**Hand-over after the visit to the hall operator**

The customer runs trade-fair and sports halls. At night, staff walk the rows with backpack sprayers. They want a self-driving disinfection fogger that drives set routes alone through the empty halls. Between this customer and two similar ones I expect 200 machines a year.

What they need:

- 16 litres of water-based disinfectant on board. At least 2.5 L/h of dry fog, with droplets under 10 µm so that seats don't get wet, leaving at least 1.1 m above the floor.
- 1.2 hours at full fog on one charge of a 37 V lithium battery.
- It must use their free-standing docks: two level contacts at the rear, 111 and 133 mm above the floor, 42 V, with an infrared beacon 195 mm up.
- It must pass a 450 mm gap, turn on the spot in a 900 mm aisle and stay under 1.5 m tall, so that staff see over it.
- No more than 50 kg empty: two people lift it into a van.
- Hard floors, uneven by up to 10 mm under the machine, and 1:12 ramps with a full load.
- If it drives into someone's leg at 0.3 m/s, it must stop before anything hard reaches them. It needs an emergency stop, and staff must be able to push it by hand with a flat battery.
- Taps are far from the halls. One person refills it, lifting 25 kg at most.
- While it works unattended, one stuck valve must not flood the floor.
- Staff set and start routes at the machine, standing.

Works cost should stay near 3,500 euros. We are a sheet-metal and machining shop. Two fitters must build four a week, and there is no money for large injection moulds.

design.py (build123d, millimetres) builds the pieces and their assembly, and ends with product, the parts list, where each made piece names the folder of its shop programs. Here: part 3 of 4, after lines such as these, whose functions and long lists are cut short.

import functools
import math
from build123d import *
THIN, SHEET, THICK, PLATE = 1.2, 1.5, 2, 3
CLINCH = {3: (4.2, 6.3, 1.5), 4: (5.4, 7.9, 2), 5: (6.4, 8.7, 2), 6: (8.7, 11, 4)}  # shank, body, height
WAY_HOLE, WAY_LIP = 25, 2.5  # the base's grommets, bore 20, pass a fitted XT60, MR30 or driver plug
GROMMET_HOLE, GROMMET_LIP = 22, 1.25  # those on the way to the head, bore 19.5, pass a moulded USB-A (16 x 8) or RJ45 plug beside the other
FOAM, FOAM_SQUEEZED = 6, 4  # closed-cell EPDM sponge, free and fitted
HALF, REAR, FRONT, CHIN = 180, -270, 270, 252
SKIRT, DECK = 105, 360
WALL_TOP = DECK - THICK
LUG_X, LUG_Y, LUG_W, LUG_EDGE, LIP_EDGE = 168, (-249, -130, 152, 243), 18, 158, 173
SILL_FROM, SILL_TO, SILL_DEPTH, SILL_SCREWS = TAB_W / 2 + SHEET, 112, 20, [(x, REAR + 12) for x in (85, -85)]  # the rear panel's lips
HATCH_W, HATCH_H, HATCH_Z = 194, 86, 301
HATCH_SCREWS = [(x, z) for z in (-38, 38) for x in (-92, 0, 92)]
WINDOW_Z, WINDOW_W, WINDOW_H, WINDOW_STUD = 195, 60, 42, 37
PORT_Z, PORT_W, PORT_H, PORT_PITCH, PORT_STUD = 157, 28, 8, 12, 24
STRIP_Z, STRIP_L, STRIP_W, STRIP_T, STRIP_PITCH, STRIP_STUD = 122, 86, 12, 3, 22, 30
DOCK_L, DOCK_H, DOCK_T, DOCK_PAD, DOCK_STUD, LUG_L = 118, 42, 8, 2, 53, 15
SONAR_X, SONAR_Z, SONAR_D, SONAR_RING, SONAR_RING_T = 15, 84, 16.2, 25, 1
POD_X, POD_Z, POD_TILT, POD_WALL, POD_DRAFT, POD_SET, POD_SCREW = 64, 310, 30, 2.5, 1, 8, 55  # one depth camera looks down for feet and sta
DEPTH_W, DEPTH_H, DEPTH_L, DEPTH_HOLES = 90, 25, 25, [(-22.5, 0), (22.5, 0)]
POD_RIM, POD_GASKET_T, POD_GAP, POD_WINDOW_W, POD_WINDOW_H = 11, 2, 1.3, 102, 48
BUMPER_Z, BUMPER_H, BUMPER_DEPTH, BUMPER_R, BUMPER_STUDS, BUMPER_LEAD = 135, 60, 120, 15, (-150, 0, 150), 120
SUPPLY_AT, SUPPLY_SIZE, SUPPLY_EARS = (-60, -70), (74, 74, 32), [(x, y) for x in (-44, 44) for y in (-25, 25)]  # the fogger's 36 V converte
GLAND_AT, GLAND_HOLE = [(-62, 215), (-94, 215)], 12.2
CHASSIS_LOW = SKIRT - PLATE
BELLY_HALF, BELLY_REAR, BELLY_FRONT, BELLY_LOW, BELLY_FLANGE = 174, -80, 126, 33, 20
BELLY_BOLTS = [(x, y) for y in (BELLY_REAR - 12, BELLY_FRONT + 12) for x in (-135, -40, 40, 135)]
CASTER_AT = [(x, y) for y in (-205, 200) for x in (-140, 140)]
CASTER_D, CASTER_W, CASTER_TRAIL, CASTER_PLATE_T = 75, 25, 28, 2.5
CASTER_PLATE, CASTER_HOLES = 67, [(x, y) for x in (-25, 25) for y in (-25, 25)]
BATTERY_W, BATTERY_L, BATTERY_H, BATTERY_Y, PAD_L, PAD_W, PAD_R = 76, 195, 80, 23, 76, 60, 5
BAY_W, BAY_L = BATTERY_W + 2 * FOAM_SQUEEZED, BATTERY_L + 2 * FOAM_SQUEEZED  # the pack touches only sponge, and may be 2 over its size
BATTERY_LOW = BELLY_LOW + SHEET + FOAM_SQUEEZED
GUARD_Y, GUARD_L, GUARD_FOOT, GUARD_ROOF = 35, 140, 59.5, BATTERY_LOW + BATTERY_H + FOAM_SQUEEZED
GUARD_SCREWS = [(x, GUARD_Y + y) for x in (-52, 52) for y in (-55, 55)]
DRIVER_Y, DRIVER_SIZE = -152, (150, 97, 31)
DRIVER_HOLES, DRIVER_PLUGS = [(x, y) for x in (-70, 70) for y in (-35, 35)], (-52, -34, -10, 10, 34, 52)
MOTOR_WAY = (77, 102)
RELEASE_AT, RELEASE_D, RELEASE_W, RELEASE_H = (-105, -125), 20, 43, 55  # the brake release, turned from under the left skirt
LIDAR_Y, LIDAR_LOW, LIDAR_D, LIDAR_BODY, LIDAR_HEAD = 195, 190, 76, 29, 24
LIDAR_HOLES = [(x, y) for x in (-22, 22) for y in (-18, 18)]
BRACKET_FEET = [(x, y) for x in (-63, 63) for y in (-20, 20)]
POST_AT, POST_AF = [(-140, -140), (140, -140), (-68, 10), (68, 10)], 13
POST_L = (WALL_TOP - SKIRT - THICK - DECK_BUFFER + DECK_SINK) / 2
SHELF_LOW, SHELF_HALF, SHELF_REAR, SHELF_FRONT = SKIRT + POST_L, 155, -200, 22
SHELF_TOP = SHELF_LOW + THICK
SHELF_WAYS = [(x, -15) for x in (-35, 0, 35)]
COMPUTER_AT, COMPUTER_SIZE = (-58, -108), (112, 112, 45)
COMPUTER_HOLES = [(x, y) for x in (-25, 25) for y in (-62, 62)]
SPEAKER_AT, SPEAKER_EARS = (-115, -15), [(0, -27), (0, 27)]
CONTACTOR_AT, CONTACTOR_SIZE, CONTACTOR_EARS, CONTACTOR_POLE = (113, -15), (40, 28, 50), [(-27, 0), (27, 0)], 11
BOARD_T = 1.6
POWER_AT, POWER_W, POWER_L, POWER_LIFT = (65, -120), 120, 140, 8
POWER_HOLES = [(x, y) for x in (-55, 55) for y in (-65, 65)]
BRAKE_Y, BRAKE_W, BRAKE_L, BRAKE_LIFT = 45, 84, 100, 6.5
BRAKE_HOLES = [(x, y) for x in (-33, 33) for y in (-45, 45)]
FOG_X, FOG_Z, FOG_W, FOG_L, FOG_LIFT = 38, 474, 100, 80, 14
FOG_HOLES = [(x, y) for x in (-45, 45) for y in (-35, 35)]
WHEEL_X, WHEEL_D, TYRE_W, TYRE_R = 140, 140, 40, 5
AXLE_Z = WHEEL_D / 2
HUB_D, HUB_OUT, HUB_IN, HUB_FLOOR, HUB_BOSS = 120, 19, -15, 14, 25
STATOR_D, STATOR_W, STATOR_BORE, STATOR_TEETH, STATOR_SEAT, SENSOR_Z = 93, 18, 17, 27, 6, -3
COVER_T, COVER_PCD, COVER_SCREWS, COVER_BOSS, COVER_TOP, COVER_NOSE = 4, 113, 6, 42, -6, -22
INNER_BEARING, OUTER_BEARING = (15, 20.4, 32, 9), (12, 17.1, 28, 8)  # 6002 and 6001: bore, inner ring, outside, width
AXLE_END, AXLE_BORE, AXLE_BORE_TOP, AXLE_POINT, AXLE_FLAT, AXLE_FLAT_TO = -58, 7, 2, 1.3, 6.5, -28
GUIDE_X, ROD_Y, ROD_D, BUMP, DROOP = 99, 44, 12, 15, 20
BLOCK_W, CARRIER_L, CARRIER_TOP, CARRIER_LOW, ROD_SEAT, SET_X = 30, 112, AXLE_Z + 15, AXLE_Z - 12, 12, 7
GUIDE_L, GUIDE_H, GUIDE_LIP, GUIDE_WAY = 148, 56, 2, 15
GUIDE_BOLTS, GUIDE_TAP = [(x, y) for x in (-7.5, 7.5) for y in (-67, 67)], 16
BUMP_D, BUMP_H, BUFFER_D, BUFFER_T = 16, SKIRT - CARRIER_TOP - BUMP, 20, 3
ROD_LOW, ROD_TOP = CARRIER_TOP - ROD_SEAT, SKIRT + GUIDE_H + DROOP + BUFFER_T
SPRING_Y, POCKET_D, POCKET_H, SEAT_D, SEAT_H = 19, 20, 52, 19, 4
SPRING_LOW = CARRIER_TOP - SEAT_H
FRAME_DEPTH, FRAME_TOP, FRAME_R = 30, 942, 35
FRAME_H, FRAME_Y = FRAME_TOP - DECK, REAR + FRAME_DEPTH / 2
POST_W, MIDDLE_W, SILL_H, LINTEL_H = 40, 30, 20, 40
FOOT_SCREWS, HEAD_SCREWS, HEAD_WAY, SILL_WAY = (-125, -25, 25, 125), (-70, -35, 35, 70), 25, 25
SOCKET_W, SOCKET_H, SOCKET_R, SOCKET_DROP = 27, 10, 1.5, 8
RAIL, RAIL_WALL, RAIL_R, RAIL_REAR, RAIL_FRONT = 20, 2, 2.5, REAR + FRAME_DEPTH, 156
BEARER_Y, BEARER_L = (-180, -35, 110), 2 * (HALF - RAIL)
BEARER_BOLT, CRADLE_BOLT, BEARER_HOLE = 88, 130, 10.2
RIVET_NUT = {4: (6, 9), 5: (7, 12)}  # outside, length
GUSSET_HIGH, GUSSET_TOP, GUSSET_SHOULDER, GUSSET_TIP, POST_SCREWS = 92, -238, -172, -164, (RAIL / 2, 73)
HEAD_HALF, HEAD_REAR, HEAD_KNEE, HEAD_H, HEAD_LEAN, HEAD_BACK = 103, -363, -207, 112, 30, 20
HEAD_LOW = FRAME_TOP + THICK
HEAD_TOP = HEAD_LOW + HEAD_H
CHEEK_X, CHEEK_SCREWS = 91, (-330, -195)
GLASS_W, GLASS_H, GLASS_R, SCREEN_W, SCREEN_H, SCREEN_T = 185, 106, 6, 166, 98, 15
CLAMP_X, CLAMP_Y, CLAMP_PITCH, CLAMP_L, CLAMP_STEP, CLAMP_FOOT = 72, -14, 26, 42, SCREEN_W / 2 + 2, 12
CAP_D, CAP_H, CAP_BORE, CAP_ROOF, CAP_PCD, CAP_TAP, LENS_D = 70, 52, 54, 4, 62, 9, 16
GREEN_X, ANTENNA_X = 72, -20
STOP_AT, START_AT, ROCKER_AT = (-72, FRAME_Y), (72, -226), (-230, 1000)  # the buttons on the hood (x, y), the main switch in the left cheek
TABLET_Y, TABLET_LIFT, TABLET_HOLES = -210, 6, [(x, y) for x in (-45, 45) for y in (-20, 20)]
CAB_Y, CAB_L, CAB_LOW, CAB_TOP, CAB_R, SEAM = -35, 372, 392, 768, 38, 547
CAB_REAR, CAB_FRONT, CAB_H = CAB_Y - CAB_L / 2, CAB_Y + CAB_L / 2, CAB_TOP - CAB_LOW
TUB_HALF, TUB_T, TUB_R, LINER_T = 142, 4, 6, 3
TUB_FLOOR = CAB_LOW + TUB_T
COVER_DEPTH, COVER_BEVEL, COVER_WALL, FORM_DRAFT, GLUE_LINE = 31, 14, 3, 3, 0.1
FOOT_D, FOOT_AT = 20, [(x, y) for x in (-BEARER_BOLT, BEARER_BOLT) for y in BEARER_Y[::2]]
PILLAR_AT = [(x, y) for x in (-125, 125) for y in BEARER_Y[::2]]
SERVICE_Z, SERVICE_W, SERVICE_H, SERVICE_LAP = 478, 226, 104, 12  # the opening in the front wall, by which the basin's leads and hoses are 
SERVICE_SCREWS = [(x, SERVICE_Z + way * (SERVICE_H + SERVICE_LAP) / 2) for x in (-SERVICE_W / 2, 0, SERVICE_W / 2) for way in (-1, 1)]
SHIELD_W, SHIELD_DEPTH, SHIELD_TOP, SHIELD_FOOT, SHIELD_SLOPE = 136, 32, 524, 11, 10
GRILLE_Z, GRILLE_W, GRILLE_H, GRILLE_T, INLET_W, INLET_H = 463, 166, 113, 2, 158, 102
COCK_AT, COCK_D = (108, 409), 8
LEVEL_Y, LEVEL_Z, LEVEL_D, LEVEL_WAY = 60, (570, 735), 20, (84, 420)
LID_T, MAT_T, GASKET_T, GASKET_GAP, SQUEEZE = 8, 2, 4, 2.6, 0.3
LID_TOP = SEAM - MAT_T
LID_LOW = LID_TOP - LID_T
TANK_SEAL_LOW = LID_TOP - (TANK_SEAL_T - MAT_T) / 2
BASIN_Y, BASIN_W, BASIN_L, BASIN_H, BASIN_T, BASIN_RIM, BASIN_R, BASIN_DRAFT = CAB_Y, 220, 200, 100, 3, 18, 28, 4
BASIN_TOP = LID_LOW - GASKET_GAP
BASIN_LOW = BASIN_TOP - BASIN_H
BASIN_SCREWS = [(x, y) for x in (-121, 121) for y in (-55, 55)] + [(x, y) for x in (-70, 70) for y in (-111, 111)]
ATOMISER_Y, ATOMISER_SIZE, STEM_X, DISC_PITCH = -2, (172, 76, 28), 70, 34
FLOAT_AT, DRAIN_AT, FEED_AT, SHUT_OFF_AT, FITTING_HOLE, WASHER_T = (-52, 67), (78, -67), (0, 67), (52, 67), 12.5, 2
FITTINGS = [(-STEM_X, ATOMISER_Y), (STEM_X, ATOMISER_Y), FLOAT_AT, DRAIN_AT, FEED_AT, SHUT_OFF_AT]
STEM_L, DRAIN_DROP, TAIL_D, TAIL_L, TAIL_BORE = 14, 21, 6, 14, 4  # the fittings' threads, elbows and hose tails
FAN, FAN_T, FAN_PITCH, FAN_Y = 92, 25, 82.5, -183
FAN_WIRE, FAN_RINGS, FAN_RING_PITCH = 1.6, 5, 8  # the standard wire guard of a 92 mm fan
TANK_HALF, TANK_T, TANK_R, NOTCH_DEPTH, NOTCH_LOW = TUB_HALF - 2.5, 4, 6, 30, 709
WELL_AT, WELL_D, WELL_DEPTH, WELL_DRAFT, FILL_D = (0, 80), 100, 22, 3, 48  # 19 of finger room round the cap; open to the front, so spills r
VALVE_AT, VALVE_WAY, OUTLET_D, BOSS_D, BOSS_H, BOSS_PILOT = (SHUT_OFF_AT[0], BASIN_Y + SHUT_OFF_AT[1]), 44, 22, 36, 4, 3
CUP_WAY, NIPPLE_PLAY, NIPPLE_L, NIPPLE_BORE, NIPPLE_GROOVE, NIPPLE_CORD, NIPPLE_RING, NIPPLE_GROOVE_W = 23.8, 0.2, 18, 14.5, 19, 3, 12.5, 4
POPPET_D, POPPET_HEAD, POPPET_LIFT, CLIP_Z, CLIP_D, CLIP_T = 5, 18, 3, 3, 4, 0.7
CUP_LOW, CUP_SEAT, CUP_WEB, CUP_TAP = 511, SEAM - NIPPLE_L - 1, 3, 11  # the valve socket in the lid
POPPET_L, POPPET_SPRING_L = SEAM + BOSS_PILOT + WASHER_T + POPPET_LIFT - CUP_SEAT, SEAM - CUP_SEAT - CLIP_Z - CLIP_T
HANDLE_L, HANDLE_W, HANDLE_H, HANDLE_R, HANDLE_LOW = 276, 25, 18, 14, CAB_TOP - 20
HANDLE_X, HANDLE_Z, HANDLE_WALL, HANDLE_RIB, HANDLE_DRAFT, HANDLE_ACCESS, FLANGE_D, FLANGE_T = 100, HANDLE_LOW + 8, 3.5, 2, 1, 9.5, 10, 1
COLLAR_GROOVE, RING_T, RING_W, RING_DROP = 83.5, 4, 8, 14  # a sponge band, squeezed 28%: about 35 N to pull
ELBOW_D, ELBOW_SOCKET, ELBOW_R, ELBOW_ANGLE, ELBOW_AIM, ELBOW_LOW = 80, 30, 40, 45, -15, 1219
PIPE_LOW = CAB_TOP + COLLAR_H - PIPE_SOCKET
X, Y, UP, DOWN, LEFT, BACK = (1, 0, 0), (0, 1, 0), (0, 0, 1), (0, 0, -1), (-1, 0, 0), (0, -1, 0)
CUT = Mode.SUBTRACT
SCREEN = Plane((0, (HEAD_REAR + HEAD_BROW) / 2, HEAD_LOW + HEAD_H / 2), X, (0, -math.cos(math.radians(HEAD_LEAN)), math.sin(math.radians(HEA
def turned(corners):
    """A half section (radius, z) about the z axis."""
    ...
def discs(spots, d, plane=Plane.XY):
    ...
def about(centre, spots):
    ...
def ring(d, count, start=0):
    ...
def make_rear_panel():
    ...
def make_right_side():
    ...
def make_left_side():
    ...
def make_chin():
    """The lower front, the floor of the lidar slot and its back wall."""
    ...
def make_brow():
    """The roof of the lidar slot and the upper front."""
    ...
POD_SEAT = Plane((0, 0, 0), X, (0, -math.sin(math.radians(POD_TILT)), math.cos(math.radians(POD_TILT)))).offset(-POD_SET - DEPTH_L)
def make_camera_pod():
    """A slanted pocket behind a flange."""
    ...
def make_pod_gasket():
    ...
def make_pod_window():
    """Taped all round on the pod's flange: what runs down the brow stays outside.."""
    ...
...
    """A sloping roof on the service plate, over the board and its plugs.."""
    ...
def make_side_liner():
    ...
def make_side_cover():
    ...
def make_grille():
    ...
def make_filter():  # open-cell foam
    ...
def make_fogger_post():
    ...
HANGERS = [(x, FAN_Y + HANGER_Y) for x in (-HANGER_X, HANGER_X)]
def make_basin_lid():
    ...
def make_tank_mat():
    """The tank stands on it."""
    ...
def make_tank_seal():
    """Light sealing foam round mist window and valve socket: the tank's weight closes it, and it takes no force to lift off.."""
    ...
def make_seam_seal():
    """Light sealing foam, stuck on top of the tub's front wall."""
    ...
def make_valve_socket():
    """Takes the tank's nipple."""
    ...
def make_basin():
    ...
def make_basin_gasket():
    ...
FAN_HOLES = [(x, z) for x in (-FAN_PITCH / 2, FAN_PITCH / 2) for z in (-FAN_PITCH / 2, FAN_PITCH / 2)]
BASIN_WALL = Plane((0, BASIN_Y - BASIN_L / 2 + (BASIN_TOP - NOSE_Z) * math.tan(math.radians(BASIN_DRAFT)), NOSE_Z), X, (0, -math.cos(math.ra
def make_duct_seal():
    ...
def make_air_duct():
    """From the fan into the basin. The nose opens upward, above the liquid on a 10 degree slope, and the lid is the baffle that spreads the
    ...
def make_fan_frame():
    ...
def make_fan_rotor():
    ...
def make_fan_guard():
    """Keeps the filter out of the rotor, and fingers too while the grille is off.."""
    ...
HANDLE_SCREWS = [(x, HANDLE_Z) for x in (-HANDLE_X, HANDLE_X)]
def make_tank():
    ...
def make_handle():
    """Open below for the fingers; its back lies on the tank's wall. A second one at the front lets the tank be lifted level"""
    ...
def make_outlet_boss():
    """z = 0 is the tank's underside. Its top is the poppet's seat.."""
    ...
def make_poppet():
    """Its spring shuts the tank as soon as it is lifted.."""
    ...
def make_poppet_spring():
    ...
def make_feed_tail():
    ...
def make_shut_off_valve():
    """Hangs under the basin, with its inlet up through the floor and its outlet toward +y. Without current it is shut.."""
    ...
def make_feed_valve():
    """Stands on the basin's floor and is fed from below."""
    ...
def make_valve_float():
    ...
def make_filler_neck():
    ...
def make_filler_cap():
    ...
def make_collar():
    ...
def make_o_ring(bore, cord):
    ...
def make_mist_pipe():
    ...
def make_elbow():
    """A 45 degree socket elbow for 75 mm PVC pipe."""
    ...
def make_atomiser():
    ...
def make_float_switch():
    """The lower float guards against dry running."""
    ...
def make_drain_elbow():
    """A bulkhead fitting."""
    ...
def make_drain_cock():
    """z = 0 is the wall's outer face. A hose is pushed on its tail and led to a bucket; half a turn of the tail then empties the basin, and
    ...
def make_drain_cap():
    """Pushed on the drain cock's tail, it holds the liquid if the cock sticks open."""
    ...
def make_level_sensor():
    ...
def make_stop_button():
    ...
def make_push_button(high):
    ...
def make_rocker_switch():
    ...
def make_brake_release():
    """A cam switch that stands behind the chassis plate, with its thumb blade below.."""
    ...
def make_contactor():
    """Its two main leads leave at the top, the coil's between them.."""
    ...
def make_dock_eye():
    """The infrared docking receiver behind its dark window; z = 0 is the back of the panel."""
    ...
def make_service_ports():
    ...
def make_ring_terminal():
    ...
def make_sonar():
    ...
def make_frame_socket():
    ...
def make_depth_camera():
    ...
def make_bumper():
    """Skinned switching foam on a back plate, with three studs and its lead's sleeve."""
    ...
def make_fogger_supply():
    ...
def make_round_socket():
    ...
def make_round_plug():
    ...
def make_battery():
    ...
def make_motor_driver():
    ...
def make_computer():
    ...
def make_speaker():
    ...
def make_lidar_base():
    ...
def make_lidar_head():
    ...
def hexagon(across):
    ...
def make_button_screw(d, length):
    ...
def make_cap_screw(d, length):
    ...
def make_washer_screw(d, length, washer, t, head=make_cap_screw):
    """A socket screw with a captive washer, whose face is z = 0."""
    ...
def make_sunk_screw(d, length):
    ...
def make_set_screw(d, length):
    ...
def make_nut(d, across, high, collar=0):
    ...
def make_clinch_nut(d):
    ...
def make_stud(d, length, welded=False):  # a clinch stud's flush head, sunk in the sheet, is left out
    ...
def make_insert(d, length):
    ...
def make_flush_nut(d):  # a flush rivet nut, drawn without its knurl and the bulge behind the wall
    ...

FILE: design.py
def make_e_clip():
    with BuildPart() as clip:
        with BuildSketch():
            Circle(4.5)
            Circle(CLIP_D / 2, mode=CUT)
            with Locations((4.5, 0)):
                Rectangle(9, 0.8 * CLIP_D, mode=CUT)
        extrude(amount=CLIP_T)
    return clip.part


def make_gland():
    with BuildPart() as gland:
        revolve(turned([(3.25, -8), (6, -8), (6, 5.5), (8.4, 5.5), (8.4, 16), (6, 22), (3.25, 22)]))
        extrude(hexagon(15) - discs([(0, 0)], 6.5)[0], 3.5)
    return gland.part


def make_rivet_nut():  # drawn without its knurl and the bulge behind the wall
    with BuildPart() as nut:
        revolve(turned([(2.5, FLANGE_T), (FLANGE_D / 2, FLANGE_T), (FLANGE_D / 2, 0), (3.5, 0), (3.5, -14), (0, -14), (0, -12), (2.5, -12)]))
    return nut.part


@functools.cache
def make_grommet(t, hole=GROMMET_HOLE, lip=GROMMET_LIP, high=2):
    bore, neck, rim = hole / 2 - lip, hole / 2, hole / 2 + lip
    with BuildPart() as grommet:
        revolve(turned([(bore, -2, 1), (neck, -2), (neck + 1, 0), (neck, 0), (neck, t), (rim, t), (rim, t + high, 1), (bore, t + high, 1)]))
    return grommet.part


# ---- Places

SIDES = [Location(), Rot(0, 0, 180)]  # right, left
PANEL_STUDS = [(way * x, z) for x, z in ((WINDOW_STUD, WINDOW_Z), (PORT_STUD, PORT_Z), (DOCK_STUD, STRIP_Z)) for way in (-1, 1)]
SHELL_SCREWS = [(way * LUG_X, y) for way in (1, -1) for y in LUG_Y] + SILL_SCREWS
CASTER_BOLTS = [spot for centre in CASTER_AT for spot in about(centre, CASTER_HOLES)]
BLOCK_BOLTS = [spot for way in (1, -1) for spot in about((way * GUIDE_X, 0), GUIDE_BOLTS)]
CHASSIS_NUTS = GUARD_SCREWS + about((0, LIDAR_Y), BRACKET_FEET) + about((0, DRIVER_Y), DRIVER_HOLES)
CHASSIS_WAYS = [(way * MOTOR_WAY[0], MOTOR_WAY[1]) for way in (1, -1)]
CRADLE_BOLTS = [(x, y) for x in (-CRADLE_BOLT, CRADLE_BOLT) for y in BEARER_Y[::2]]
POD_SCREWS = [(x + way * POD_SCREW, POD_Z) for x in (POD_X, -POD_X) for way in (1, -1)]
FOG_STANDOFFS, FOG_SOCKETS = about((FOG_X, FOG_Z), FOG_HOLES), [(x, FOG_Z) for x, _ in GLAND_AT]
CHEEK_AT = [(way * CHEEK_X, y) for way in (1, -1) for y in CHEEK_SCREWS]
CLAMP_SCREWS = [(way * CLAMP_X, CLAMP_Y + y * CLAMP_PITCH / 2) for way in (1, -1) for y in (-1, 1)]
STRIP_STUDS = [(x, STRIP_Z + z * STRIP_PITCH / 2) for z in (-1, 1) for x in (-STRIP_STUD, STRIP_STUD)]
INSIDE, STRIP_Y = REAR + SHEET, REAR + SHEET - DOCK_PAD
BASIN_FLOOR = BASIN_LOW + BASIN_T
WET = BASIN_FLOOR + WASHER_T - SQUEEZE
POWER_Z, BRAKE_Z, TABLET_Z = SHELF_TOP + POWER_LIFT, GUARD_ROOF + SHEET + BRAKE_LIFT, HEAD_LOW + TABLET_LIFT
PLATE_BACK, POD_FACE = CAB_FRONT + GASKET_GAP, FRONT + POD_GAP + THICK
PLATE_FACE, FOG_Y, FEED_Z, SHUT_OFF_Z = PLATE_BACK + THICK, PLATE_BACK - FOG_LIFT, CUP_LOW - WASHER_T + SQUEEZE, BASIN_LOW - WASHER_T + SQUEEZE
NOTCH_Y = CAB_REAR + NOTCH_DEPTH
HANDLES = [Pos(0, CAB_Y) * side * Pos(0, NOTCH_Y - CAB_Y) for side in SIDES]  # rear, front
WHEELS = [side * Plane((WHEEL_X, 0, AXLE_Z), Y, X).location for side in SIDES]
RODS = [side * Pos(GUIDE_X, y) for side in SIDES for y in (-ROD_Y, ROD_Y)]


def at(x, y, z, way=UP):
    """A place whose z points that way."""
    return Plane((x, y, z), (0, way[0], 0) if way[0] else X, way).location


def lying(spots, z, piece, way=UP):
    return [at(x, y, z, way) * piece for x, y in spots]


def upright(spots, y, piece, way=BACK):
    return [at(x, y, z, way) * piece for x, z in spots]


def each(places, piece, shift=Location()):
    return [place * shift * piece for place in places]


if __name__ == "__main__":
    LUG_FACE = INSIDE + DOCK_T + 3.2
    LUGS = [at(x, LUG_FACE, z, Y) * Rot(0, 0, turn) for (x, z), turn in ((STRIP_STUDS[3], 0), (STRIP_STUDS[0], 180))]
    hatch_screws, basin_screws, fittings = about((0, HATCH_Z), HATCH_SCREWS), about((0, BASIN_Y), BASIN_SCREWS), about((0, BASIN_Y), FITTINGS)
    power_holes, brake_holes, tablet_holes, speaker_ears = about(POWER_AT, POWER_HOLES), about((0, BRAKE_Y), BRAKE_HOLES), about((0, TABLET_Y), TABLET_HOLES), about(SPEAKER_AT, SPEAKER_EARS)
    supply_ears, sill_screws = about(SUPPLY_AT, SUPPLY_EARS), [(x, FRAME_Y) for x in FOOT_SCREWS]
    pod_spots, contactor_ears = [(POD_X, POD_Z), (-POD_X, POD_Z)], about(CONTACTOR_AT, CONTACTOR_EARS)
    pods = [at(way * POD_X, FRONT + POD_GAP, POD_Z, Y) * Rot(0, 0, turn) * POD_SEAT.location for way, turn in ((1, 180), (-1, 0))]  # looking down, looking up
    pad_z = SKIRT + 11 - PAD_W / 2

    pads = [*[at(0, BATTERY_Y + y, BELLY_LOW + SHEET) for y in (-PAD_W, PAD_W)], at(0, GUARD_Y, GUARD_ROOF, DOWN),
            *[at(way * BAY_W / 2, BATTERY_Y + y, pad_z, (-way, 0, 0)) for way in (1, -1) for y in (-50, 50)], *[at(0, BATTERY_Y + way * BAY_L / 2, pad_z, (0, -way, 0)) for way in (1, -1)]]
    posts = [Pos(0, FRAME_Y, DECK) * side * Pos(HALF - POST_W / 2) for side in SIDES]
    casters = [Pos(x, y) for x, y in CASTER_AT]
    caster_axle = at(0, CASTER_TRAIL, CASTER_D / 2, X)
    screen, grille = SCREEN.location, at(0, CAB_REAR, GRILLE_Z, BACK)
    m3_nut, m4_nut, thin_m16 = make_nut(3, 5.5, 2.4), make_nut(4, 7, 3.2), make_nut(16, 24, 8)
    bearer, post, gusset, poppet = make_bearer(), make_deck_post(), make_gusset(), Pos(*VALVE_AT, CUP_SEAT)
    assembly = Compound(children=[
        Pos(0, 0, CHASSIS_LOW) * make_chassis(),  # Chassis-1
        *lying(CASTER_BOLTS, SKIRT, make_clinch_nut(6)),  # Caster nut
        *lying(BELLY_BOLTS, SKIRT, make_clinch_nut(5)),  # Belly nut
        *lying(CHASSIS_NUTS, CHASSIS_LOW, make_clinch_nut(4), DOWN),  # Chassis nut
        *lying(CHASSIS_WAYS, CHASSIS_LOW, make_grommet(PLATE, WAY_HOLE, WAY_LIP)),  # Chassis grommet
        *lying([RELEASE_AT], CHASSIS_LOW, make_brake_release(), DOWN),  # Brake release
        *lying([RELEASE_AT], CHASSIS_LOW, make_nut(RELEASE_D, 30, 10), DOWN),  # Release nut
        *each(casters, make_caster_plate()),  # Caster plate
        *each(casters, make_caster_fork()),  # Caster fork
        *each(casters, make_caster_hub(), caster_axle),  # Caster wheel
        *each(casters, make_caster_tread(), caster_axle),  # Caster tread
        *lying(CASTER_BOLTS, CHASSIS_LOW - CASTER_PLATE_T, make_button_screw(6, 12), DOWN),  # Caster bolt
        Location() * make_belly_pan(),  # Belly pan-1
        *lying(BELLY_BOLTS, CHASSIS_LOW - SHEET, make_button_screw(5, 8), DOWN),  # Belly screw
        *each(WHEELS, make_hub()),  # Hub
        *each(WHEELS, make_tyre()),  # Tyre
        *each(WHEELS, make_magnet_ring()),  # Magnet ring
        *each(WHEELS, make_hub_cover()),  # Hub cover
        *each([wheel * at(x, y, HUB_IN - COVER_T, DOWN) for wheel in WHEELS for x, y in ring(COVER_PCD, COVER_SCREWS)], make_button_screw(3, 10)),  # Cover screw
        *each(WHEELS, make_outer_ring(OUTER_BEARING), Pos(0, 0, HUB_FLOOR)),  # Hub bearing outer
        *each(WHEELS, make_inner_ring(OUTER_BEARING), Pos(0, 0, HUB_FLOOR)),  # Hub bearing inner
        *each(WHEELS, make_outer_ring(INNER_BEARING), Pos(0, 0, COVER_TOP - INNER_BEARING[3])),  # Cover bearing outer
        *each(WHEELS, make_inner_ring(INNER_BEARING), Pos(0, 0, COVER_TOP - INNER_BEARING[3])),  # Cover bearing inner
        *each(WHEELS, make_lip_seal(), Pos(0, 0, COVER_NOSE)),  # Lip seal
        *each(WHEELS, sleeve(COVER_BOSS + 0.05, COVER_BOSS + 12, 3), Pos(0, 0, COVER_TOP - 3.5)),  # Encoder ring
        *each(WHEELS, make_axle()),  # Axle
        *each(WHEELS, make_stator()),  # Stator
        *each(WHEELS, make_sensor_board(), Pos(0, 0, SENSOR_Z)),  # Sensor board
        *each(WHEELS, make_lead_bush(), Pos(0, 0, AXLE_END)),  # Lead bush
        *each(SIDES, make_carrier(), Pos(GUIDE_X, 0, AXLE_Z)),  # Carrier
        *each([side * Pos(GUIDE_X + x, 0, AXLE_Z + AXLE_FLAT + 8) for side in SIDES for x in (-SET_X, SET_X)], make_set_screw(6, 8)),  # Axle screw
        *each(SIDES, make_bump_pad(), Pos(GUIDE_X, 0, SKIRT)),  # Bump pad
        *each(RODS, make_guide_rod(), Pos(0, 0, ROD_LOW)),  # Guide rod
        *each(RODS, make_sunk_screw(6, 25), at(0, 0, CARRIER_LOW, DOWN)),  # Rod screw
        *each([side * Pos(GUIDE_X, y, SPRING_LOW) for side in SIDES for y in (-SPRING_Y, SPRING_Y)], make_spring()),  # Spring
        *each(SIDES, make_guide_block(), Pos(GUIDE_X, 0, SKIRT)),  # Guide block
        *each(RODS, make_linear_bearing(), Pos(0, 0, SKIRT + GUIDE_H - GUIDE_LIP)),  # Linear bearing
        *each(RODS, make_droop_buffer(), Pos(0, 0, ROD_TOP - BUFFER_T)),  # Droop buffer
        *each(RODS, make_washer_screw(6, 12, 18, 1.6, make_button_screw), Pos(0, 0, ROD_TOP)),  # Droop screw
        *lying(BLOCK_BOLTS, CHASSIS_LOW, make_button_screw(6, 16), DOWN),  # Block bolt
        *each(pads, make_battery_pad()),  # Battery pad
        Pos(0, BATTERY_Y, BATTERY_LOW) * make_battery(),  # Battery-1
        Pos(0, GUARD_Y, SKIRT) * make_battery_guard(),  # Battery guard-1
        *lying(brake_holes, GUARD_ROOF, sleeve(3, CLINCH[3][0], SHEET + BRAKE_LIFT)),  # Brake standoff
        Pos(0, BRAKE_Y, BRAKE_Z) * make_brake_board(),  # Brake board-1
        *lying(brake_holes, BRAKE_Z + BOARD_T, make_button_screw(3, 6)),  # Brake screw
        Pos(0, LIDAR_Y, SKIRT) * make_lidar_bracket(),  # Lidar bracket-1
        *lying(CHASSIS_NUTS[:8], SKIRT + SHEET, make_button_screw(4, 8)),  # Bracket screw
        Pos(0, LIDAR_Y, LIDAR_LOW) * make_lidar_base(),  # Lidar base-1
        Pos(0, LIDAR_Y, LIDAR_LOW + LIDAR_BODY) * make_lidar_head(),  # Lidar head-1
        *lying(about((0, LIDAR_Y), LIDAR_HOLES), LIDAR_LOW - SHEET, make_button_screw(3, 6), DOWN),  # Lidar screw
        Pos(0, DRIVER_Y, SKIRT) * make_motor_driver(),  # Motor driver-1
        *lying(CHASSIS_NUTS[8:], SKIRT + 3, make_button_screw(4, 10)),  # Driver screw
        *lying(POST_AT, SKIRT, post),  # Deck post
        *lying(POST_AT, SHELF_TOP, post),  # Deck post
        *lying(POST_AT, CHASSIS_LOW, make_button_screw(6, 16), DOWN),  # Post screw
        *lying(POST_AT, SHELF_TOP + POST_L, make_deck_buffer()),  # Deck buffer
        *lying(POST_AT, SHELF_LOW + (THICK + 25) / 2, make_set_screw(6, 25)),  # Post stud
        Pos(0, 0, SHELF_LOW) * make_shelf(),  # Shelf-1
        *lying(SHELF_WAYS, SHELF_LOW, make_grommet(THICK, WAY_HOLE, WAY_LIP)),  # Grommet
        Pos(0, FRAME_Y, WALL_TOP) * make_grommet(THICK, high=12),  # Raised grommet-1
        Pos(0, FRAME_Y, FRAME_TOP) * make_grommet(THICK),  # Head grommet-1
        *lying(GLAND_AT, DECK, make_gland()),  # Gland
        *lying(GLAND_AT, WALL_TOP, make_nut(12, 18, 6), DOWN),  # Gland nut
        *lying(power_holes, SHELF_LOW, sleeve(3, CLINCH[3][0], THICK + POWER_LIFT)),  # Board standoff
        Pos(*POWER_AT, POWER_Z) * make_power_board(),  # Power board-1
        *lying(power_holes, POWER_Z + BOARD_T, make_button_screw(3, 6)),  # Board screw
        Pos(*COMPUTER_AT, SHELF_TOP) * make_computer(),  # Navigation computer-1
        *lying(about(COMPUTER_AT, COMPUTER_HOLES), SHELF_LOW, make_clinch_nut(4), DOWN),  # Computer nut
        *lying(about(COMPUTER_AT, COMPUTER_HOLES), SHELF_TOP + 2, make_button_screw(4, 8)),  # Computer screw
        *lying(speaker_ears, SHELF_LOW, make_clinch_nut(3), DOWN),  # Speaker nut
        Pos(*SPEAKER_AT, SHELF_TOP) * make_speaker(),  # Speaker-1
        *lying(speaker_ears, SHELF_TOP + 2, make_button_screw(3, 6)),  # Speaker screw
        *lying(contactor_ears, SHELF_LOW, make_clinch_nut(4), DOWN),  # Contactor nut
        Pos(*CONTACTOR_AT, SHELF_TOP) * make_contactor(),  # Contactor-1
        *lying(contactor_ears, SHELF_TOP + 2, make_button_screw(4, 8)),  # Contactor screw
        Location() * make_rear_panel(),  # Rear panel-1
        Location() * make_right_side(),  # Right side-1
        Location() * make_left_side(),  # Left side-1
        Location() * make_chin(),  # Chin-1
        Location() * make_brow(),  # Brow-1
        Pos(0, 0, WALL_TOP) * make_deck(),  # Deck-1
        *lying(SHELL_SCREWS, SKIRT + SHEET, make_clinch_nut(4)),  # Shell nut
        *lying(SHELL_SCREWS, CHASSIS_LOW, make_washer_screw(4, 10, 12, 1), DOWN),  # Shell screw
        *lying(CRADLE_BOLTS, WALL_TOP, make_clinch_nut(5), DOWN),  # Deck nut
        *lying(supply_ears, DECK, make_stud(3, 10), DOWN),  # Supply stud
        Pos(*SUPPLY_AT, WALL_TOP) * make_fogger_supply(),  # Fogger supply-1
        *lying(supply_ears, WALL_TOP - 3, m3_nut, DOWN),  # Supply nut
        *upright(POD_SCREWS, FRONT - SHEET, make_clinch_nut(3)),  # Pod nut
        *each(pods, make_camera_pod()),  # Camera pod
        *each(pods, make_depth_camera()),  # Depth camera
        *each([pod * at(x, y, -POD_WALL, DOWN) for pod in pods for x, y in DEPTH_HOLES], make_button_screw(3, 6)),  # Depth camera screw
        *upright(pod_spots, FRONT - (POD_GASKET_T - POD_GAP) / 2, make_pod_gasket(), Y),  # Pod gasket
        *upright(pod_spots, POD_FACE + GLUE_LINE, make_pod_window(), Y),  # Pod window
        *upright(POD_SCREWS, POD_FACE, make_button_screw(3, 8), Y),  # Pod screw
        at(0, CHIN, BUMPER_Z, Y) * make_bumper(),  # Bumper-1
        *upright([(x, BUMPER_Z) for x in BUMPER_STUDS], CHIN - SHEET, m4_nut),  # Bumper nut
        *upright(hatch_screws, INSIDE, make_clinch_nut(3), Y),  # Hatch nut
        *upright([(0, HATCH_Z)], REAR, make_hatch()),  # Hatch
        *upright(hatch_screws, REAR - THIN, make_button_screw(3, 6)),  # Hatch screw
        *upright(PANEL_STUDS[:4], INSIDE, make_stud(3, 8, True), Y),  # Panel stud
        *upright(PANEL_STUDS[4:], INSIDE, make_stud(3, 12, True), Y),  # Dock stud
        *upright(PANEL_STUDS[:4], INSIDE + 2, m3_nut, Y),  # Panel nut
        *upright(PANEL_STUDS[4:], INSIDE + DOCK_T, m3_nut, Y),  # Panel nut
        *upright([(0, WINDOW_Z)], INSIDE, make_dock_eye()),  # Dock eye
        *upright([(0, PORT_Z)], INSIDE, make_service_ports()),  # Service ports
        *upright([(0, STRIP_Z)], INSIDE, make_dock_block()),  # Dock block
        *upright([(0, z) for _, z in STRIP_STUDS[::2]], STRIP_Y, make_charging_strip()),  # Charging strip
        *upright(STRIP_STUDS, STRIP_Y - STRIP_T, make_stud(4, 20), Y),  # Strip stud
        *upright(STRIP_STUDS, INSIDE + DOCK_T, m4_nut, Y),  # Strip nut
        *each(LUGS, make_ring_terminal()),  # Ring terminal
        *each(LUGS, make_nut(4, 7, 2.2), Pos(0, 0, 0.8)),  # Terminal nut
        *upright([(-SONAR_X, SONAR_Z), (SONAR_X, SONAR_Z)], REAR, sleeve(SONAR_D, SONAR_RING, SONAR_RING_T)),  # Sonar ring
        *upright([(-SONAR_X, SONAR_Z), (SONAR_X, SONAR_Z)], REAR - SONAR_RING_T, make_sonar()),  # Sonar
        at(-HEAD_HALF, *ROCKER_AT, LEFT) * make_rocker_switch(),  # Main switch-1
        *lying([STOP_AT], HEAD_TOP, make_stop_button()),  # Stop button
        *lying([START_AT], HEAD_TOP, make_push_button(4)),  # Start button
        *lying([STOP_AT], HEAD_TOP - THIN, thin_m16, DOWN),  # Button nut
        *lying([START_AT], HEAD_TOP - THIN, thin_m16, DOWN),  # Button nut
        *lying([(GREEN_X, FRAME_Y)], HEAD_TOP - THIN, thin_m16, DOWN),  # Button nut
        *each([at(x, INSIDE, SONAR_Z, Y) for x in (-SONAR_X, SONAR_X)], thin_m16, Rot(0, 0, 30)),  # Button nut
        *each(posts, make_frame_post()),  # Frame post
        *each(posts, make_frame_corner()),  # Frame corner
        Pos(0, FRAME_Y, DECK + SILL_H / 2) * make_frame_sill(),  # Frame sill-1
        Pos(0, FRAME_Y, DECK + SILL_H) * make_frame_mullion(),  # Frame mullion-1
        Pos(0, FRAME_Y, FRAME_TOP - LINTEL_H / 2) * make_frame_lintel(),  # Frame lintel-1
        *lying(sill_screws, DECK, make_flush_nut(5), DOWN),  # Sill nut
        *lying(sill_screws, WALL_TOP, make_cap_screw(5, 12), DOWN),  # Frame screw
        *[at(way * HALF, FRAME_Y, DECK + z, (way, 0, 0)) * make_flush_nut(4) for way in (1, -1) for z in POST_SCREWS],  # Frame nut
        *lying([(x, FRAME_Y) for x in HEAD_SCREWS], FRAME_TOP, make_flush_nut(4)),  # Frame nut
        *upright([(0, FRAME_TOP - SOCKET_DROP)], REAR, make_frame_socket()),  # Frame socket
        *lying([(HALF - RAIL / 2, 0), (RAIL / 2 - HALF, 0)], DECK + RAIL / 2, make_rail()),  # Rail
        *lying([(0, y) for y in BEARER_Y], DECK + RAIL / 2, bearer),  # Bearer
        *lying(CRADLE_BOLTS, DECK + RAIL_WALL, make_cap_screw(5, 8)),  # Cradle screw
        *upright([(way * (HALF - RAIL / 2), DECK + RAIL / 2) for way in (1, -1)], RAIL_FRONT, make_rail_plug(), Y),  # Rail plug
        *[at(x, 0, DECK, X) * gusset for x in (HALF, -HALF - THICK)],  # Gusset
        *[at(way * (HALF + THICK), y, DECK + z, (way, 0, 0)) * make_button_screw(4, 8) for way in (1, -1) for y, z in GUSSET_HOLES[:2]],  # Gusset screw
        *[at(way * HALF, y, DECK + z, (way, 0, 0)) * make_flush_nut(4) for way in (1, -1) for y, z in GUSSET_HOLES[2:]],  # Rail nut
        *[at(way * (HALF + THICK), y, DECK + z, (way, 0, 0)) * make_button_screw(4, 12) for way in (1, -1) for y, z in GUSSET_HOLES[2:]],  # Rail screw
        Pos(0, 0, FRAME_TOP) * make_head_floor(),  # Head floor-1
        *lying([(x, FRAME_Y) for x in HEAD_SCREWS], HEAD_LOW, make_button_screw(4, 8)),  # Head screw
        *lying(CHEEK_AT, FRAME_TOP, make_button_screw(4, 8), DOWN),  # Head screw
        *lying(tablet_holes, FRAME_TOP, sleeve(3, CLINCH[3][0], THICK + TABLET_LIFT)),  # Head standoff
        Pos(0, TABLET_Y, TABLET_Z) * make_screen_computer(),  # Screen computer-1
        *lying(tablet_holes, TABLET_Z + BOARD_T, make_button_screw(3, 6)),  # Board screw
        Location() * make_head_hood(),  # Head hood-1
        Location() * make_right_cheek(),  # Right cheek-1
        Location() * make_left_cheek(),  # Left cheek-1
        *lying(CHEEK_AT, HEAD_LOW + THIN, make_clinch_nut(4)),  # Cheek nut
        screen * make_bezel(),  # Bezel-1
        screen * make_touchscreen(),  # Touchscreen-1
        *each([screen * Pos(0, CLAMP_Y) * side for side in SIDES], make_screen_clamp()),  # Screen clamp
        *each([screen * Pos(0, CLAMP_Y, -THIN - (GASKET_GAP + GASKET_T) / 2) * side for side in SIDES], make_clamp_pad()),  # Clamp pad
        *each([screen * at(x, y, -SCREEN_T - THIN, DOWN) for x, y in CLAMP_SCREWS], make_button_screw(3, 6)),  # Clamp screw
        Pos(0, FRAME_Y, HEAD_TOP - THIN) * make_grommet(THIN),  # Hood grommet-1
        Pos(0, FRAME_Y, HEAD_TOP) * make_camera_cap(),  # Camera cap-1
        Pos(0, FRAME_Y, HEAD_TOP + CAP_H - CAP_ROOF) * make_camera(),  # Camera-1
        *lying(CAP_SCREWS, HEAD_TOP - THIN, make_button_screw(3, 8), DOWN),  # Cap screw
        Pos(ANTENNA_X, FRAME_Y, HEAD_TOP) * make_antenna(),  # Antenna-1
        *lying([(ANTENNA_X, FRAME_Y)], HEAD_TOP - THIN, make_nut(6, 10, 3.2), DOWN),  # Antenna nut
        Pos(GREEN_X, FRAME_Y, HEAD_TOP) * make_push_button(11),  # Fog button-1
        Location() * make_tub(),  # Tub-1
        *each([at(x, 0, 0, X) for x in (TUB_HALF, -TUB_HALF - LINER_T)], make_side_liner()),  # Side liner
        *each([at(way * (TUB_HALF + LINER_T + GLUE_LINE), CAB_Y, CAB_LOW + CAB_H / 2, (way, 0, 0)) for way in (1, -1)], make_side_cover()),  # Side cover
        *each([at(TUB_HALF, LEVEL_Y, z, X) for z in LEVEL_Z], make_level_sensor()),  # Level sensor
        grille * make_grille(),  # Grille-1
        grille * make_filter(),  # Filter-1
        *upright([COCK_AT], CAB_REAR, make_drain_cock()),  # Drain cock
        *upright([COCK_AT], CAB_REAR, sleeve(COCK_D, 11, 2.5)),  # Cock nut
        *upright([COCK_AT], CAB_REAR, make_drain_cap()),  # Drain cap
        *lying(FOOT_AT, DECK + RAIL, make_foot()),  # Foot
        *lying(FOOT_AT, TUB_FLOOR, make_washer_screw(5, 12, 18, 1.2)),  # Foot bolt
        *lying(PILLAR_AT, TUB_FLOOR, make_fogger_post()),  # Fogger post
        *lying(PILLAR_AT, CAB_LOW, sleeve(6.4, 18, 1.6), DOWN),  # Tub washer
        *lying(PILLAR_AT, CAB_LOW - 1.6, make_button_screw(6, 16), DOWN),  # Post screw
        at(0, PLATE_FACE, 0, BACK) * make_service_plate(),  # Service plate-1
        at(0, CAB_FRONT - (GASKET_T - GASKET_GAP) / 2, SERVICE_Z, Y) * make_plate_gasket(),  # Plate gasket-1
        Pos(FOG_X, PLATE_BACK, SHIELD_TOP) * make_drip_shield(),  # Drip shield-1
        *upright(FOG_STANDOFFS, PLATE_FACE, sleeve(3, CLINCH[3][0], THICK + FOG_LIFT)),  # Plate standoff
        at(FOG_X, FOG_Y, FOG_Z, BACK) * make_fogger_board(),  # Fogger board-1
        *upright(FOG_STANDOFFS, FOG_Y - BOARD_T, make_button_screw(3, 6)),  # Fogger board screw
        *upright(FOG_SOCKETS[:1], PLATE_FACE, make_round_socket(), Y),  # Power socket
        *upright(FOG_SOCKETS[1:], PLATE_FACE, make_round_socket(), Y),  # Signal socket
        *[at(x, PLATE_BACK, z, BACK) * Rot(0, 0, 30) * thin_m16 for x, z in FOG_SOCKETS],  # Socket nut
        *upright(FOG_SOCKETS[:1], PLATE_FACE, make_round_plug(), Y),  # Power plug
        *upright(FOG_SOCKETS[1:], PLATE_FACE, make_round_plug(), Y),  # Signal plug
        *upright(SERVICE_SCREWS, CAB_FRONT, make_insert(3, TUB_T), Y),  # Tub insert
        *upright(SERVICE_SCREWS, PLATE_FACE, make_button_screw(3, 8), Y),  # Plate screw
        Pos(0, 0, LID_TOP) * make_basin_lid(),  # Basin lid-1
        *lying(PILLAR_AT, LID_TOP, make_sunk_screw(6, 20)),  # Lid screw
        Pos(*VALVE_AT) * make_valve_socket(),  # Valve socket-1
        Pos(*VALVE_AT, CUP_LOW - WASHER_T) * sleeve(16, 26, WASHER_T),  # Large seal-1
        Pos(*VALVE_AT, FEED_Z) * make_feed_tail(),  # Feed tail-1
        Pos(0, 0, TANK_SEAL_LOW) * make_tank_seal(),  # Tank seal-1
        Pos(0, CAB_FRONT, TANK_SEAL_LOW) * make_seam_seal(),  # Seam seal-1
        Pos(0, BASIN_Y, BASIN_TOP - (GASKET_T - GASKET_GAP) / 2) * make_basin_gasket(),  # Basin gasket-1
        Pos(0, BASIN_Y, BASIN_TOP) * make_basin(),  # Basin-1
        *lying(basin_screws, LID_TOP, make_sunk_screw(4, 25)),  # Basin screw
        *lying(basin_screws, BASIN_TOP - BASIN_T, sleeve(4.3, 9, WASHER_T), DOWN),  # Rim washer
        *lying(basin_screws, BASIN_TOP - BASIN_T - WASHER_T + SQUEEZE, make_nut(4, 7, 3.2, 1.8), DOWN),  # Basin nut
        *lying(fittings[:5], BASIN_FLOOR, sleeve(12, 22, WASHER_T)),  # Sealing washer
        *lying([VALVE_AT], BASIN_LOW, sleeve(12, 22, WASHER_T), DOWN),  # Sealing washer
        Pos(0, BASIN_Y + ATOMISER_Y, WET) * make_atomiser(),  # Atomiser-1
        Pos(*fittings[2], WET) * make_float_switch(),  # Float switch-1
        Pos(*fittings[3], WET) * Rot(0, 0, -90) * make_drain_elbow(),  # Drain elbow-1
        Pos(*fittings[4], WET) * Rot(0, 0, 90) * make_feed_valve(),  # Feed valve-1
        Pos(*fittings[4], WET) * make_valve_float(),  # Valve float-1
        Pos(*VALVE_AT, SHUT_OFF_Z) * make_shut_off_valve(),  # Shut off valve-1
        *lying(fittings[:5], BASIN_LOW, make_nut(12, 18, 6), DOWN),  # Fitting nut
        *lying([VALVE_AT], BASIN_FLOOR, make_nut(12, 18, 6)),  # Fitting nut
        Pos(0, FAN_Y, GRILLE_Z) * make_air_duct(),  # Air duct-1
        BASIN_WALL.offset((FOAM_SQUEEZED - FOAM) / 2).location * make_duct_seal(),  # Duct seal-1
        *lying(HANGERS, LID_LOW, make_insert(4, 6)),  # Duct insert

        *upright(about((0, GRILLE_Z), FAN_HOLES), FAN_Y, make_insert(4, 6)),  # Duct insert
        *lying(HANGERS, LID_TOP, make_sunk_screw(4, 16)),  # Duct screw
        at(0, FAN_Y, GRILLE_Z, BACK) * make_fan_frame(),  # Fan frame-1
        at(0, FAN_Y - 4, GRILLE_Z, BACK) * make_fan_rotor(),  # Fan rotor-1
        at(0, FAN_Y - FAN_T, GRILLE_Z, BACK) * make_fan_guard(),  # Fan guard-1
        *upright(about((0, GRILLE_Z), FAN_HOLES), FAN_Y - FAN_T - FAN_WIRE, make_button_screw(4, 35)),  # Fan screw
        Pos(0, 0, LID_TOP) * make_tank_mat(),  # Tank mat-1
        Location() * make_tank(),  # Tank-1
        Pos(*VALVE_AT, SEAM) * make_outlet_boss(),  # Outlet boss-1
        Pos(*VALVE_AT, SEAM - NIPPLE_RING) * make_o_ring(NIPPLE_GROOVE, NIPPLE_CORD),  # Outlet ring-1
        poppet * make_poppet(),  # Poppet-1
        poppet * Pos(0, 0, POPPET_L - WASHER_T) * sleeve(POPPET_D - 0.3, POPPET_HEAD, WASHER_T),  # Poppet washer-1
        poppet * Pos(0, 0, CLIP_Z + CLIP_T) * make_poppet_spring(),  # Poppet spring-1
        poppet * Pos(0, 0, CLIP_Z) * make_e_clip(),  # Poppet clip-1
        Pos(*WELL_AT, CAB_TOP - WELL_DEPTH) * make_filler_neck(),  # Filler neck-1
        Pos(*WELL_AT, CAB_TOP - WELL_DEPTH) * make_filler_cap(),  # Filler cap-1
        *each([handle * at(x, 0, z, BACK) for handle in HANDLES for x, z in HANDLE_SCREWS], make_rivet_nut()),  # Rivet nut
        *each(HANDLES, make_handle(), Pos(0, 0, HANDLE_LOW) * Rot(-HANDLE_DRAFT, 0, 0)),  # Handle
        *each([handle * at(x, -HANDLE_WALL, z, BACK) for handle in HANDLES for x, z in HANDLE_SCREWS], make_cap_screw(5, 12)),  # Handle screw
        Pos(0, CAB_Y, CAB_TOP) * make_collar(),  # Collar-1
        Pos(0, CAB_Y, CAB_TOP - RING_DROP - RING_W / 2) * sleeve(COLLAR_GROOVE, COLLAR_GROOVE + 2 * RING_T, RING_W),  # Collar ring-1
        Pos(0, CAB_Y, PIPE_LOW) * make_mist_pipe(),  # Mist pipe-1
        Pos(0, CAB_Y, ELBOW_LOW) * Rot(0, 0, ELBOW_AIM) * make_elbow(),  # Elbow-1
    ])

    WHITE, IVORY, BLACK, ALUMINIUM, RUBBER, ZINC = "#e9eeec paint", "#eceef0 plastic", "#26272a paint", "aluminium", "black rubber", "zinc steel"
    STEEL, ALLOY, ACETAL = "steel DC01", "aluminium 6061-T6", "acetal (POM)"
    made = {
        **dict.fromkeys(["Rear panel", "Right side", "Left side", "Chin", "Brow", "Deck", "Hatch", "Frame corner", "Gusset",
                         "Head floor", "Head hood", "Right cheek", "Left cheek"], (STEEL, WHITE)),
        **dict.fromkeys(["Belly pan", "Battery guard", "Lidar bracket"], (STEEL, BLACK)),
        **dict.fromkeys(["Frame post", "Frame mullion", "Frame lintel", "Frame sill", "Rail", "Bearer", "Foot"], ("mild steel S235", WHITE)),
        **dict.fromkeys(["Hub", "Hub cover", "Carrier", "Guide block", "Deck post", "Fogger post"], (ALLOY, ALUMINIUM)),
        **dict.fromkeys(["Tub", "Side liner", "Side cover", "Bezel"], ("ABS", IVORY)),
        **dict.fromkeys(["Basin", "Basin lid", "Valve socket"], ("PP", "#d9dcd6 plastic")),
        **dict.fromkeys(["Tank mat", "Droop buffer"], ("rubber EPDM", RUBBER)),
        **dict.fromkeys(["Basin gasket", "Plate gasket", "Pod gasket", "Tank seal", "Seam seal", "Duct seal", "Clamp pad", "Battery pad", "Filter"], ("foam", "black foam")),
        **dict.fromkeys(["Tank", "Outlet boss"], ("HDPE", IVORY)),
        **dict.fromkeys(["Collar", "Mist pipe", "Camera cap"], ("PVC", IVORY)),
        **dict.fromkeys(["Power board", "Brake board", "Fogger board"], ("FR4", "green plastic")),
        "Chassis": ("mild steel S235", BLACK), "Shelf": ("aluminium 5052-H32", ALUMINIUM), "Screen clamp": ("galvanised steel DX51D", ZINC), "Charging strip": ("copper", "copper"),
        "Axle": ("steel C45", "blackened steel"), "Guide rod": ("hardened shaft steel", "steel"), "Spring": ("spring steel", "blackened steel"), "Tyre": ("rubber NR", RUBBER),
        "Grille": ("PA12", WHITE), "Air duct": ("PA12", "dark grey plastic"), "Handle": ("ABS", "#33363d plastic"), "Camera pod": ("ABS", "black plastic"), "Dock block": (ACETAL, IVORY),
        **dict.fromkeys(["Service plate", "Drip shield"], ("aluminium 5052-H32", WHITE)),
        "Pod window": ("acrylic", "clear"), "Poppet": ("stainless steel 316", "stainless steel"), "Poppet spring": ("stainless steel 304", "stainless steel"),
    }
    standard = {
        "CLINCH M3": ["Hatch nut", "Speaker nut", "Pod nut"], "CLINCH M4": ["Chassis nut", "Shell nut", "Cheek nut", "Computer nut", "Contactor nut"], "CLINCH M5": ["Belly nut", "Deck nut"], "CLINCH M6": ["Caster nut"],
        "ISO7380 M3x6": ["Lidar screw", "Board screw", "Brake screw", "Fogger board screw", "Speaker screw", "Hatch screw", "Clamp screw", "Depth camera screw"],
        "ISO7380 M3x8": ["Cap screw", "Pod screw", "Plate screw"], "ISO7380 M3x10": ["Cover screw"],
        "ISO7380 M4x8": ["Bracket screw", "Computer screw", "Contactor screw", "Gusset screw", "Head screw"], "ISO7380 M4x10": ["Driver screw"], "ISO7380 M4x12": ["Rail screw"], "ISO7380 M4x35": ["Fan screw"],
        "ISO7380 M5x8": ["Belly screw"], "ISO7380 M6x12": ["Caster bolt"], "ISO7380 M6x16": ["Block bolt", "Post screw"],
        "ISO4762 M5x8": ["Cradle screw"], "ISO4762 M5x12": ["Frame screw", "Handle screw"],
        "ISO10642 M4x16": ["Duct screw"], "ISO10642 M4x25": ["Basin screw"], "ISO10642 M6x20": ["Lid screw"], "ISO10642 M6x25": ["Rod screw"], "ISO4026 M6x8": ["Axle screw"], "ISO4026 M6x25": ["Post stud"],
        "ISO4032 M3": ["Panel nut", "Supply nut"], "ISO4032 M4": ["Strip nut", "Bumper nut"], "ISO4035 M4": ["Terminal nut"], "ISO10511 M4": ["Basin nut"], "ISO4035 M6": ["Antenna nut"],
        "ISO4035 M12": ["Fitting nut"], "ISO4035 M12x1.5": ["Gland nut"], "ISO4035 M16x1": ["Button nut", "Socket nut"], "ISO4035 M20x1": ["Release nut"], "INSERT M4x6": ["Duct insert"], "INSERT M3x4": ["Tub insert"],
        "STUD M4x20": ["Strip stud"], "STUD M3x10": ["Supply stud"], "STANDOFF M3x10": ["Board standoff"], "STANDOFF M3x8": ["Head standoff", "Brake standoff"], "STANDOFF M3x16": ["Plate standoff"], "GLAND M12": ["Gland"], "DIN6799 4": ["Poppet clip"],
        "BEARING 6001": ["Hub bearing outer", "Hub bearing inner"], "BEARING 6002": ["Cover bearing outer", "Cover bearing inner"], "FOOT 16x5": ["Bump pad"], "ORING 19x3": ["Outlet ring"],
    }

    def thread(d, pitch, spots, start, end, male=False):
        return [{"male": male, "d": d, "pitch": pitch, "from": [x, y, start], "to": [x, y, end]} for x, y in spots]

    def unit(name, material, finish, grams, threads=()):
        return {"bought": name, "material": material, "finish": finish, "grams": grams, **({"threads": threads} if threads else {})}

    MIDDLE, DARK = [(0, 0)], "black plastic"
    CASTER, MOTOR, ENCODER = "swivel caster 75 mm, top plate 67 x 67, ball races, 50 kg", "frameless outer-rotor brushless motor 36 V 150 W, 4 Nm, 27 slots, 30 poles", "magnetic ring encoder 1024 lines with three Hall sensors"
    LIDAR, BLOWER, VALVE, FILLER = "scanning lidar 905 nm 25 m with brushless spindle motor, 5 V 3 W", "fan 92 x 25 with brushless motor, 12 V 6 W, 4500 rpm, 100 Pa, IP55", "bottom-entry float valve M12, 3 mm seat, with elbow for 8 mm hose, PP", "tank filler 48 with vented screw cap"
    button_thread, plug_thread = thread(16, 1, MIDDLE, 0, -12, True), thread(14, 1, MIDDLE, 3, 10)
    socket_threads, stem_thread = button_thread + thread(14, 1, MIDDLE, 2, 10, True), thread(12, 1.75, MIDDLE, 0, -STEM_L, True)
    units = {
        "Caster plate": unit(CASTER, "steel", ZINC, 110), "Caster fork": unit(CASTER, "steel", "#3a3b3f paint", 170), "Caster wheel": unit(CASTER, "PP", "#a9adb0 plastic", 50), "Caster tread": unit(CASTER, "TPU", "#5f6265 rubber", 55),
        "Stator": unit(MOTOR, "electrical steel and copper", "copper", 700), "Magnet ring": unit(MOTOR, "steel and NdFeB", "nickel", 310),
        "Sensor board": unit(ENCODER, "FR4", "green plastic", 9), "Encoder ring": unit(ENCODER, "ferrite", DARK, 10), "Lip seal": unit("shaft seal 15 x 24 x 5", "rubber NBR", RUBBER, 3),
        "Battery": unit("lithium-ion battery 10S4P 37 V 10.4 Ah with protection board and thermistor", "cells in a sleeve", "#2f62b5 plastic", 2200),
        "Lidar base": unit(LIDAR, "ABS", DARK, 130, thread(3, 0.5, LIDAR_HOLES, 0, 6)), "Lidar head": unit(LIDAR, "ABS", DARK, 60),
        "Motor driver": unit("two-channel hub servo driver 24 to 48 V, 15 A a channel, RS-485", "aluminium", "black paint", 420),
        "Navigation computer": unit("fanless computer 12 V 15 W with inertial sensor and mounting ears", "aluminium", "dark grey paint", 620),
        "Screen computer": unit("single-board computer 12 V 5 W with Wi-Fi", "FR4", "green plastic", 60), "Speaker": unit("boxed speaker 8 ohm 3 W", "ABS", DARK, 35),
        "Touchscreen": unit("7 inch touchscreen 1024 x 600, 5 V 3 W", "glass", "#23262c plastic", 260, thread(3, 0.5, CLAMP_SCREWS, -SCREEN_T, 6 - SCREEN_T)),
        "Camera": unit("ceiling-marker camera, USB 5 V", "ABS", DARK, 22), "Antenna": unit("stub antenna 2.4 GHz, bulkhead", "ABS", DARK, 6, thread(6, 1, MIDDLE, 0, -9, True)),
        "Stop button": unit("emergency stop button 16 mm, twist release, 1 NC 5 A", "PC", "#c8261e plastic", 20, button_thread),
        "Start button": unit("push button 16 mm, blue ring light, 12 V", "stainless steel", "#8f97d6 plastic", 18, button_thread), "Fog button": unit("raised push button 16 mm, green light, 5 V", "PC", "#2f8a3c plastic", 16, button_thread),
        "Main switch": unit("rocker switch 10 x 15, 48 V 3 A, snap-in", "PA6", DARK, 3), "Dock eye": unit("infrared docking receiver 5 V with dark window", "PC", "#2c2e31 plastic", 25),
        "Service ports": unit("panel socket, four USB", "ABS", "#b4b7b5 plastic", 18), "Frame socket": unit("snap-in USB socket", "ABS", DARK, 4), "Sonar": unit("ultrasonic range sensor M16, 5 V", "ABS", DARK, 6, thread(16, 1, MIDDLE, 0, -11, True)),
        "Atomiser": unit("submersible ultrasonic atomiser, ten 20 mm discs 1.7 MHz, 36 V 200 W, 3 L/h", "stainless steel 316", "stainless steel", 1100, thread(12, 1.75, [(-STEM_X, 0), (STEM_X, 0)], 0, -STEM_L, True)),
        "Float switch": unit("reed float switch M12 with two floats, 1 NO and 1 NC", "PP", IVORY, 18, stem_thread), "Drain elbow": unit("bulkhead drain elbow M12 for 8 mm hose", "PP", IVORY, 4, stem_thread),
        "Shut off valve": unit("direct-acting solenoid valve, normally closed, 3 mm seat, 0 to 0.2 bar, bulkhead inlet M12, potted coil 12 V 4 W", "PP", IVORY, 85, thread(12, 1.75, MIDDLE, 0, STEM_L, True)),
        "Feed tail": unit("hose tail M16 x 1.5 with strainer, for 8 mm hose", "PP", IVORY, 4, thread(16, 1.5, MIDDLE, 0, 10, True)),
        "Drain cock": unit("panel-mounted twist cock M8 with tails for 8 mm hose", "PP", DARK, 4, thread(8, 1, MIDDLE, 3, -TUB_T, True)),
        "Cock nut": unit("round panel nut M8 x 1", "PP", DARK, 0.2, thread(8, 1, MIDDLE, 0, 2.5)), "Drain cap": unit("push-on cap for a 6 mm hose tail", "rubber EPDM", RUBBER, 0.8), "Level sensor": unit("capacitive level sensor 5 V, stick-on", "ABS", DARK, 10),
        "Fogger supply": unit("potted buck-boost converter, 28 to 45 V in, 36 V 8 A out, 96%", "aluminium", ALUMINIUM, 310),
        "Depth camera": unit("depth camera 87 x 58 degrees, USB 5 V 2 W", "aluminium", "dark grey paint", 72, thread(3, 0.5, DEPTH_HOLES, 0, 5)),
        "Bumper": unit("pressure-sensitive safety bumper 360 x 60 x 120, 70 mm of soft travel, with 8k2 end resistor", "foam on an aluminium back plate", RUBBER, 600, thread(4, 0.7, [(x, 0) for x in BUMPER_STUDS], 0, -8, True)),
        "Contactor": unit("sealed DC contactor with magnetic blow-out, 1 NO, breaks 60 A at 72 V DC, coil 12 V 3 W", "PBT", DARK, 140), "Sonar ring": unit("nylon washer 16.2 x 25 x 1", "PA6", IVORY, 0.3),
        "Brake release": unit("rotary cam switch, on-off, five poles 20 A, single-hole mounting M20", "PA6", DARK, 110, thread(RELEASE_D, 1, MIDDLE, -PLATE, 12, True)),
        "Power socket": unit("keyed round panel socket M16, 2 poles 10 A", "brass", "nickel", 9, socket_threads), "Power plug": unit("keyed round cable plug, 2 poles 10 A", "brass", "nickel", 12, plug_thread),
        "Signal socket": unit("keyed round panel socket M16, 3 poles 5 A", "brass", "nickel", 9, socket_threads), "Signal plug": unit("keyed round cable plug, 3 poles 5 A", "brass", "nickel", 12, plug_thread),
        "Linear bearing": unit("linear ball bushing LM12LUU, 12 x 21 x 57", "bearing steel", "steel", 80), "Lead bush": unit("strain relief sleeve 5 x 7", "rubber", RUBBER, 0.5),
        "Fan frame": unit(BLOWER, "PBT", DARK, 65), "Fan rotor": unit(BLOWER, "PBT", DARK, 35), "Fan guard": unit("wire finger guard 92 x 92, holes on 82.5", "stainless steel 304", "stainless steel", 17),
        "Feed valve": unit(VALVE, "PP", IVORY, 20, stem_thread), "Valve float": unit(VALVE, "PP", "#3f76c0 plastic", 10),
        "Filler neck": unit(FILLER, "HDPE", IVORY, 16, thread(52, 3, MIDDLE, 4, 15, True)), "Filler cap": unit(FILLER, "HDPE", IVORY, 14, thread(52, 3, MIDDLE, 4, 15)),
        "Elbow": unit("45 degree socket elbow for 75 mm pipe", "PVC", IVORY, 85), "Rivet nut": unit("closed rivet nut M5", "stainless steel 316", "stainless steel", 3, thread(5, 0.8, MIDDLE, 1, -12)),
        "Panel stud": unit("weld stud M3 x 8", "mild steel S235", "steel", 0.5, thread(3, 0.5, MIDDLE, 0.8, 8, True)), "Dock stud": unit("weld stud M3 x 12", "mild steel S235", "steel", 0.7, thread(3, 0.5, MIDDLE, 0.8, 12, True)),
        "Sealing washer": unit("sealing washer 12 x 22 x 2", "rubber EPDM", RUBBER, 1), "Rim washer": unit("sealing washer 4.3 x 9 x 2", "rubber EPDM", RUBBER, 0.2),
        "Large seal": unit("sealing washer 16 x 26 x 2", "rubber EPDM", RUBBER, 1), "Poppet washer": unit("valve washer 5 x 18 x 2", "rubber EPDM", RUBBER, 0.6),
        "Collar ring": unit("band of closed-cell silicone sponge, 83 x 4 x 8", "foam", "grey foam", 3),
        "Tub washer": unit("large washer ISO 7093, 6.4 x 18 x 1.6", "steel", ZINC, 2.8), "Ring terminal": unit("ring terminal M4 for 1.5 mm2", "copper", "tin", 1),
        **{name: unit(f"{head} screw M{d} x {length} with captive washer {washer}", material, finish, grams, thread(d, pitch, MIDDLE, 0, t - length, True))
           for name, head, d, pitch, length, washer, t, material, finish, grams in (
               ("Shell screw", "socket", 4, 0.7, 10, 12, 1, "steel", ZINC, 2.8), ("Droop screw", "button", 6, 1, 12, 18, 1.6, "steel", ZINC, 6.5), ("Foot bolt", "socket", 5, 0.8, 12, 18, 1.2, "stainless steel 316", "stainless steel", 6))},
        **dict.fromkeys(["Rail nut", "Frame nut"], unit("flush rivet nut M4, knurled", "steel", ZINC, 1.2, thread(4, 0.7, MIDDLE, 0, -RIVET_NUT[4][1]))),
        "Sill nut": unit("flush rivet nut M5, knurled", "steel", ZINC, 1.8, thread(5, 0.8, MIDDLE, 0, -RIVET_NUT[5][1])),
        "Deck buffer": unit("rubber buffer 12 x 6 on an M6 x 10 stud", "rubber", RUBBER, 4, thread(6, 1, MIDDLE, 0, -10, True)), "Rail plug": unit("ribbed plug for 20 x 20 x 2 tube", "TPE", "#eceef0 rubber", 3),
        "Grommet": unit("grommet 20 x 25 for 2 mm", "rubber", RUBBER, 2), "Chassis grommet": unit("grommet 20 x 25 for 3 mm", "rubber", RUBBER, 2.2),
        "Raised grommet": unit("raised grommet 19.5 x 22 for 2 mm, 12 high", "rubber EPDM", RUBBER, 4),
        "Head grommet": unit("grommet 19.5 x 22 for 2 mm", "rubber", RUBBER, 1.5), "Hood grommet": unit("grommet 19.5 x 22 for 1.2 mm", "rubber", RUBBER, 1.4),
    }
    pieces = {name: {"folder": name.lower().replace(" ", "_"), "material": material, "finish": finish} for name, (material, finish) in made.items()}
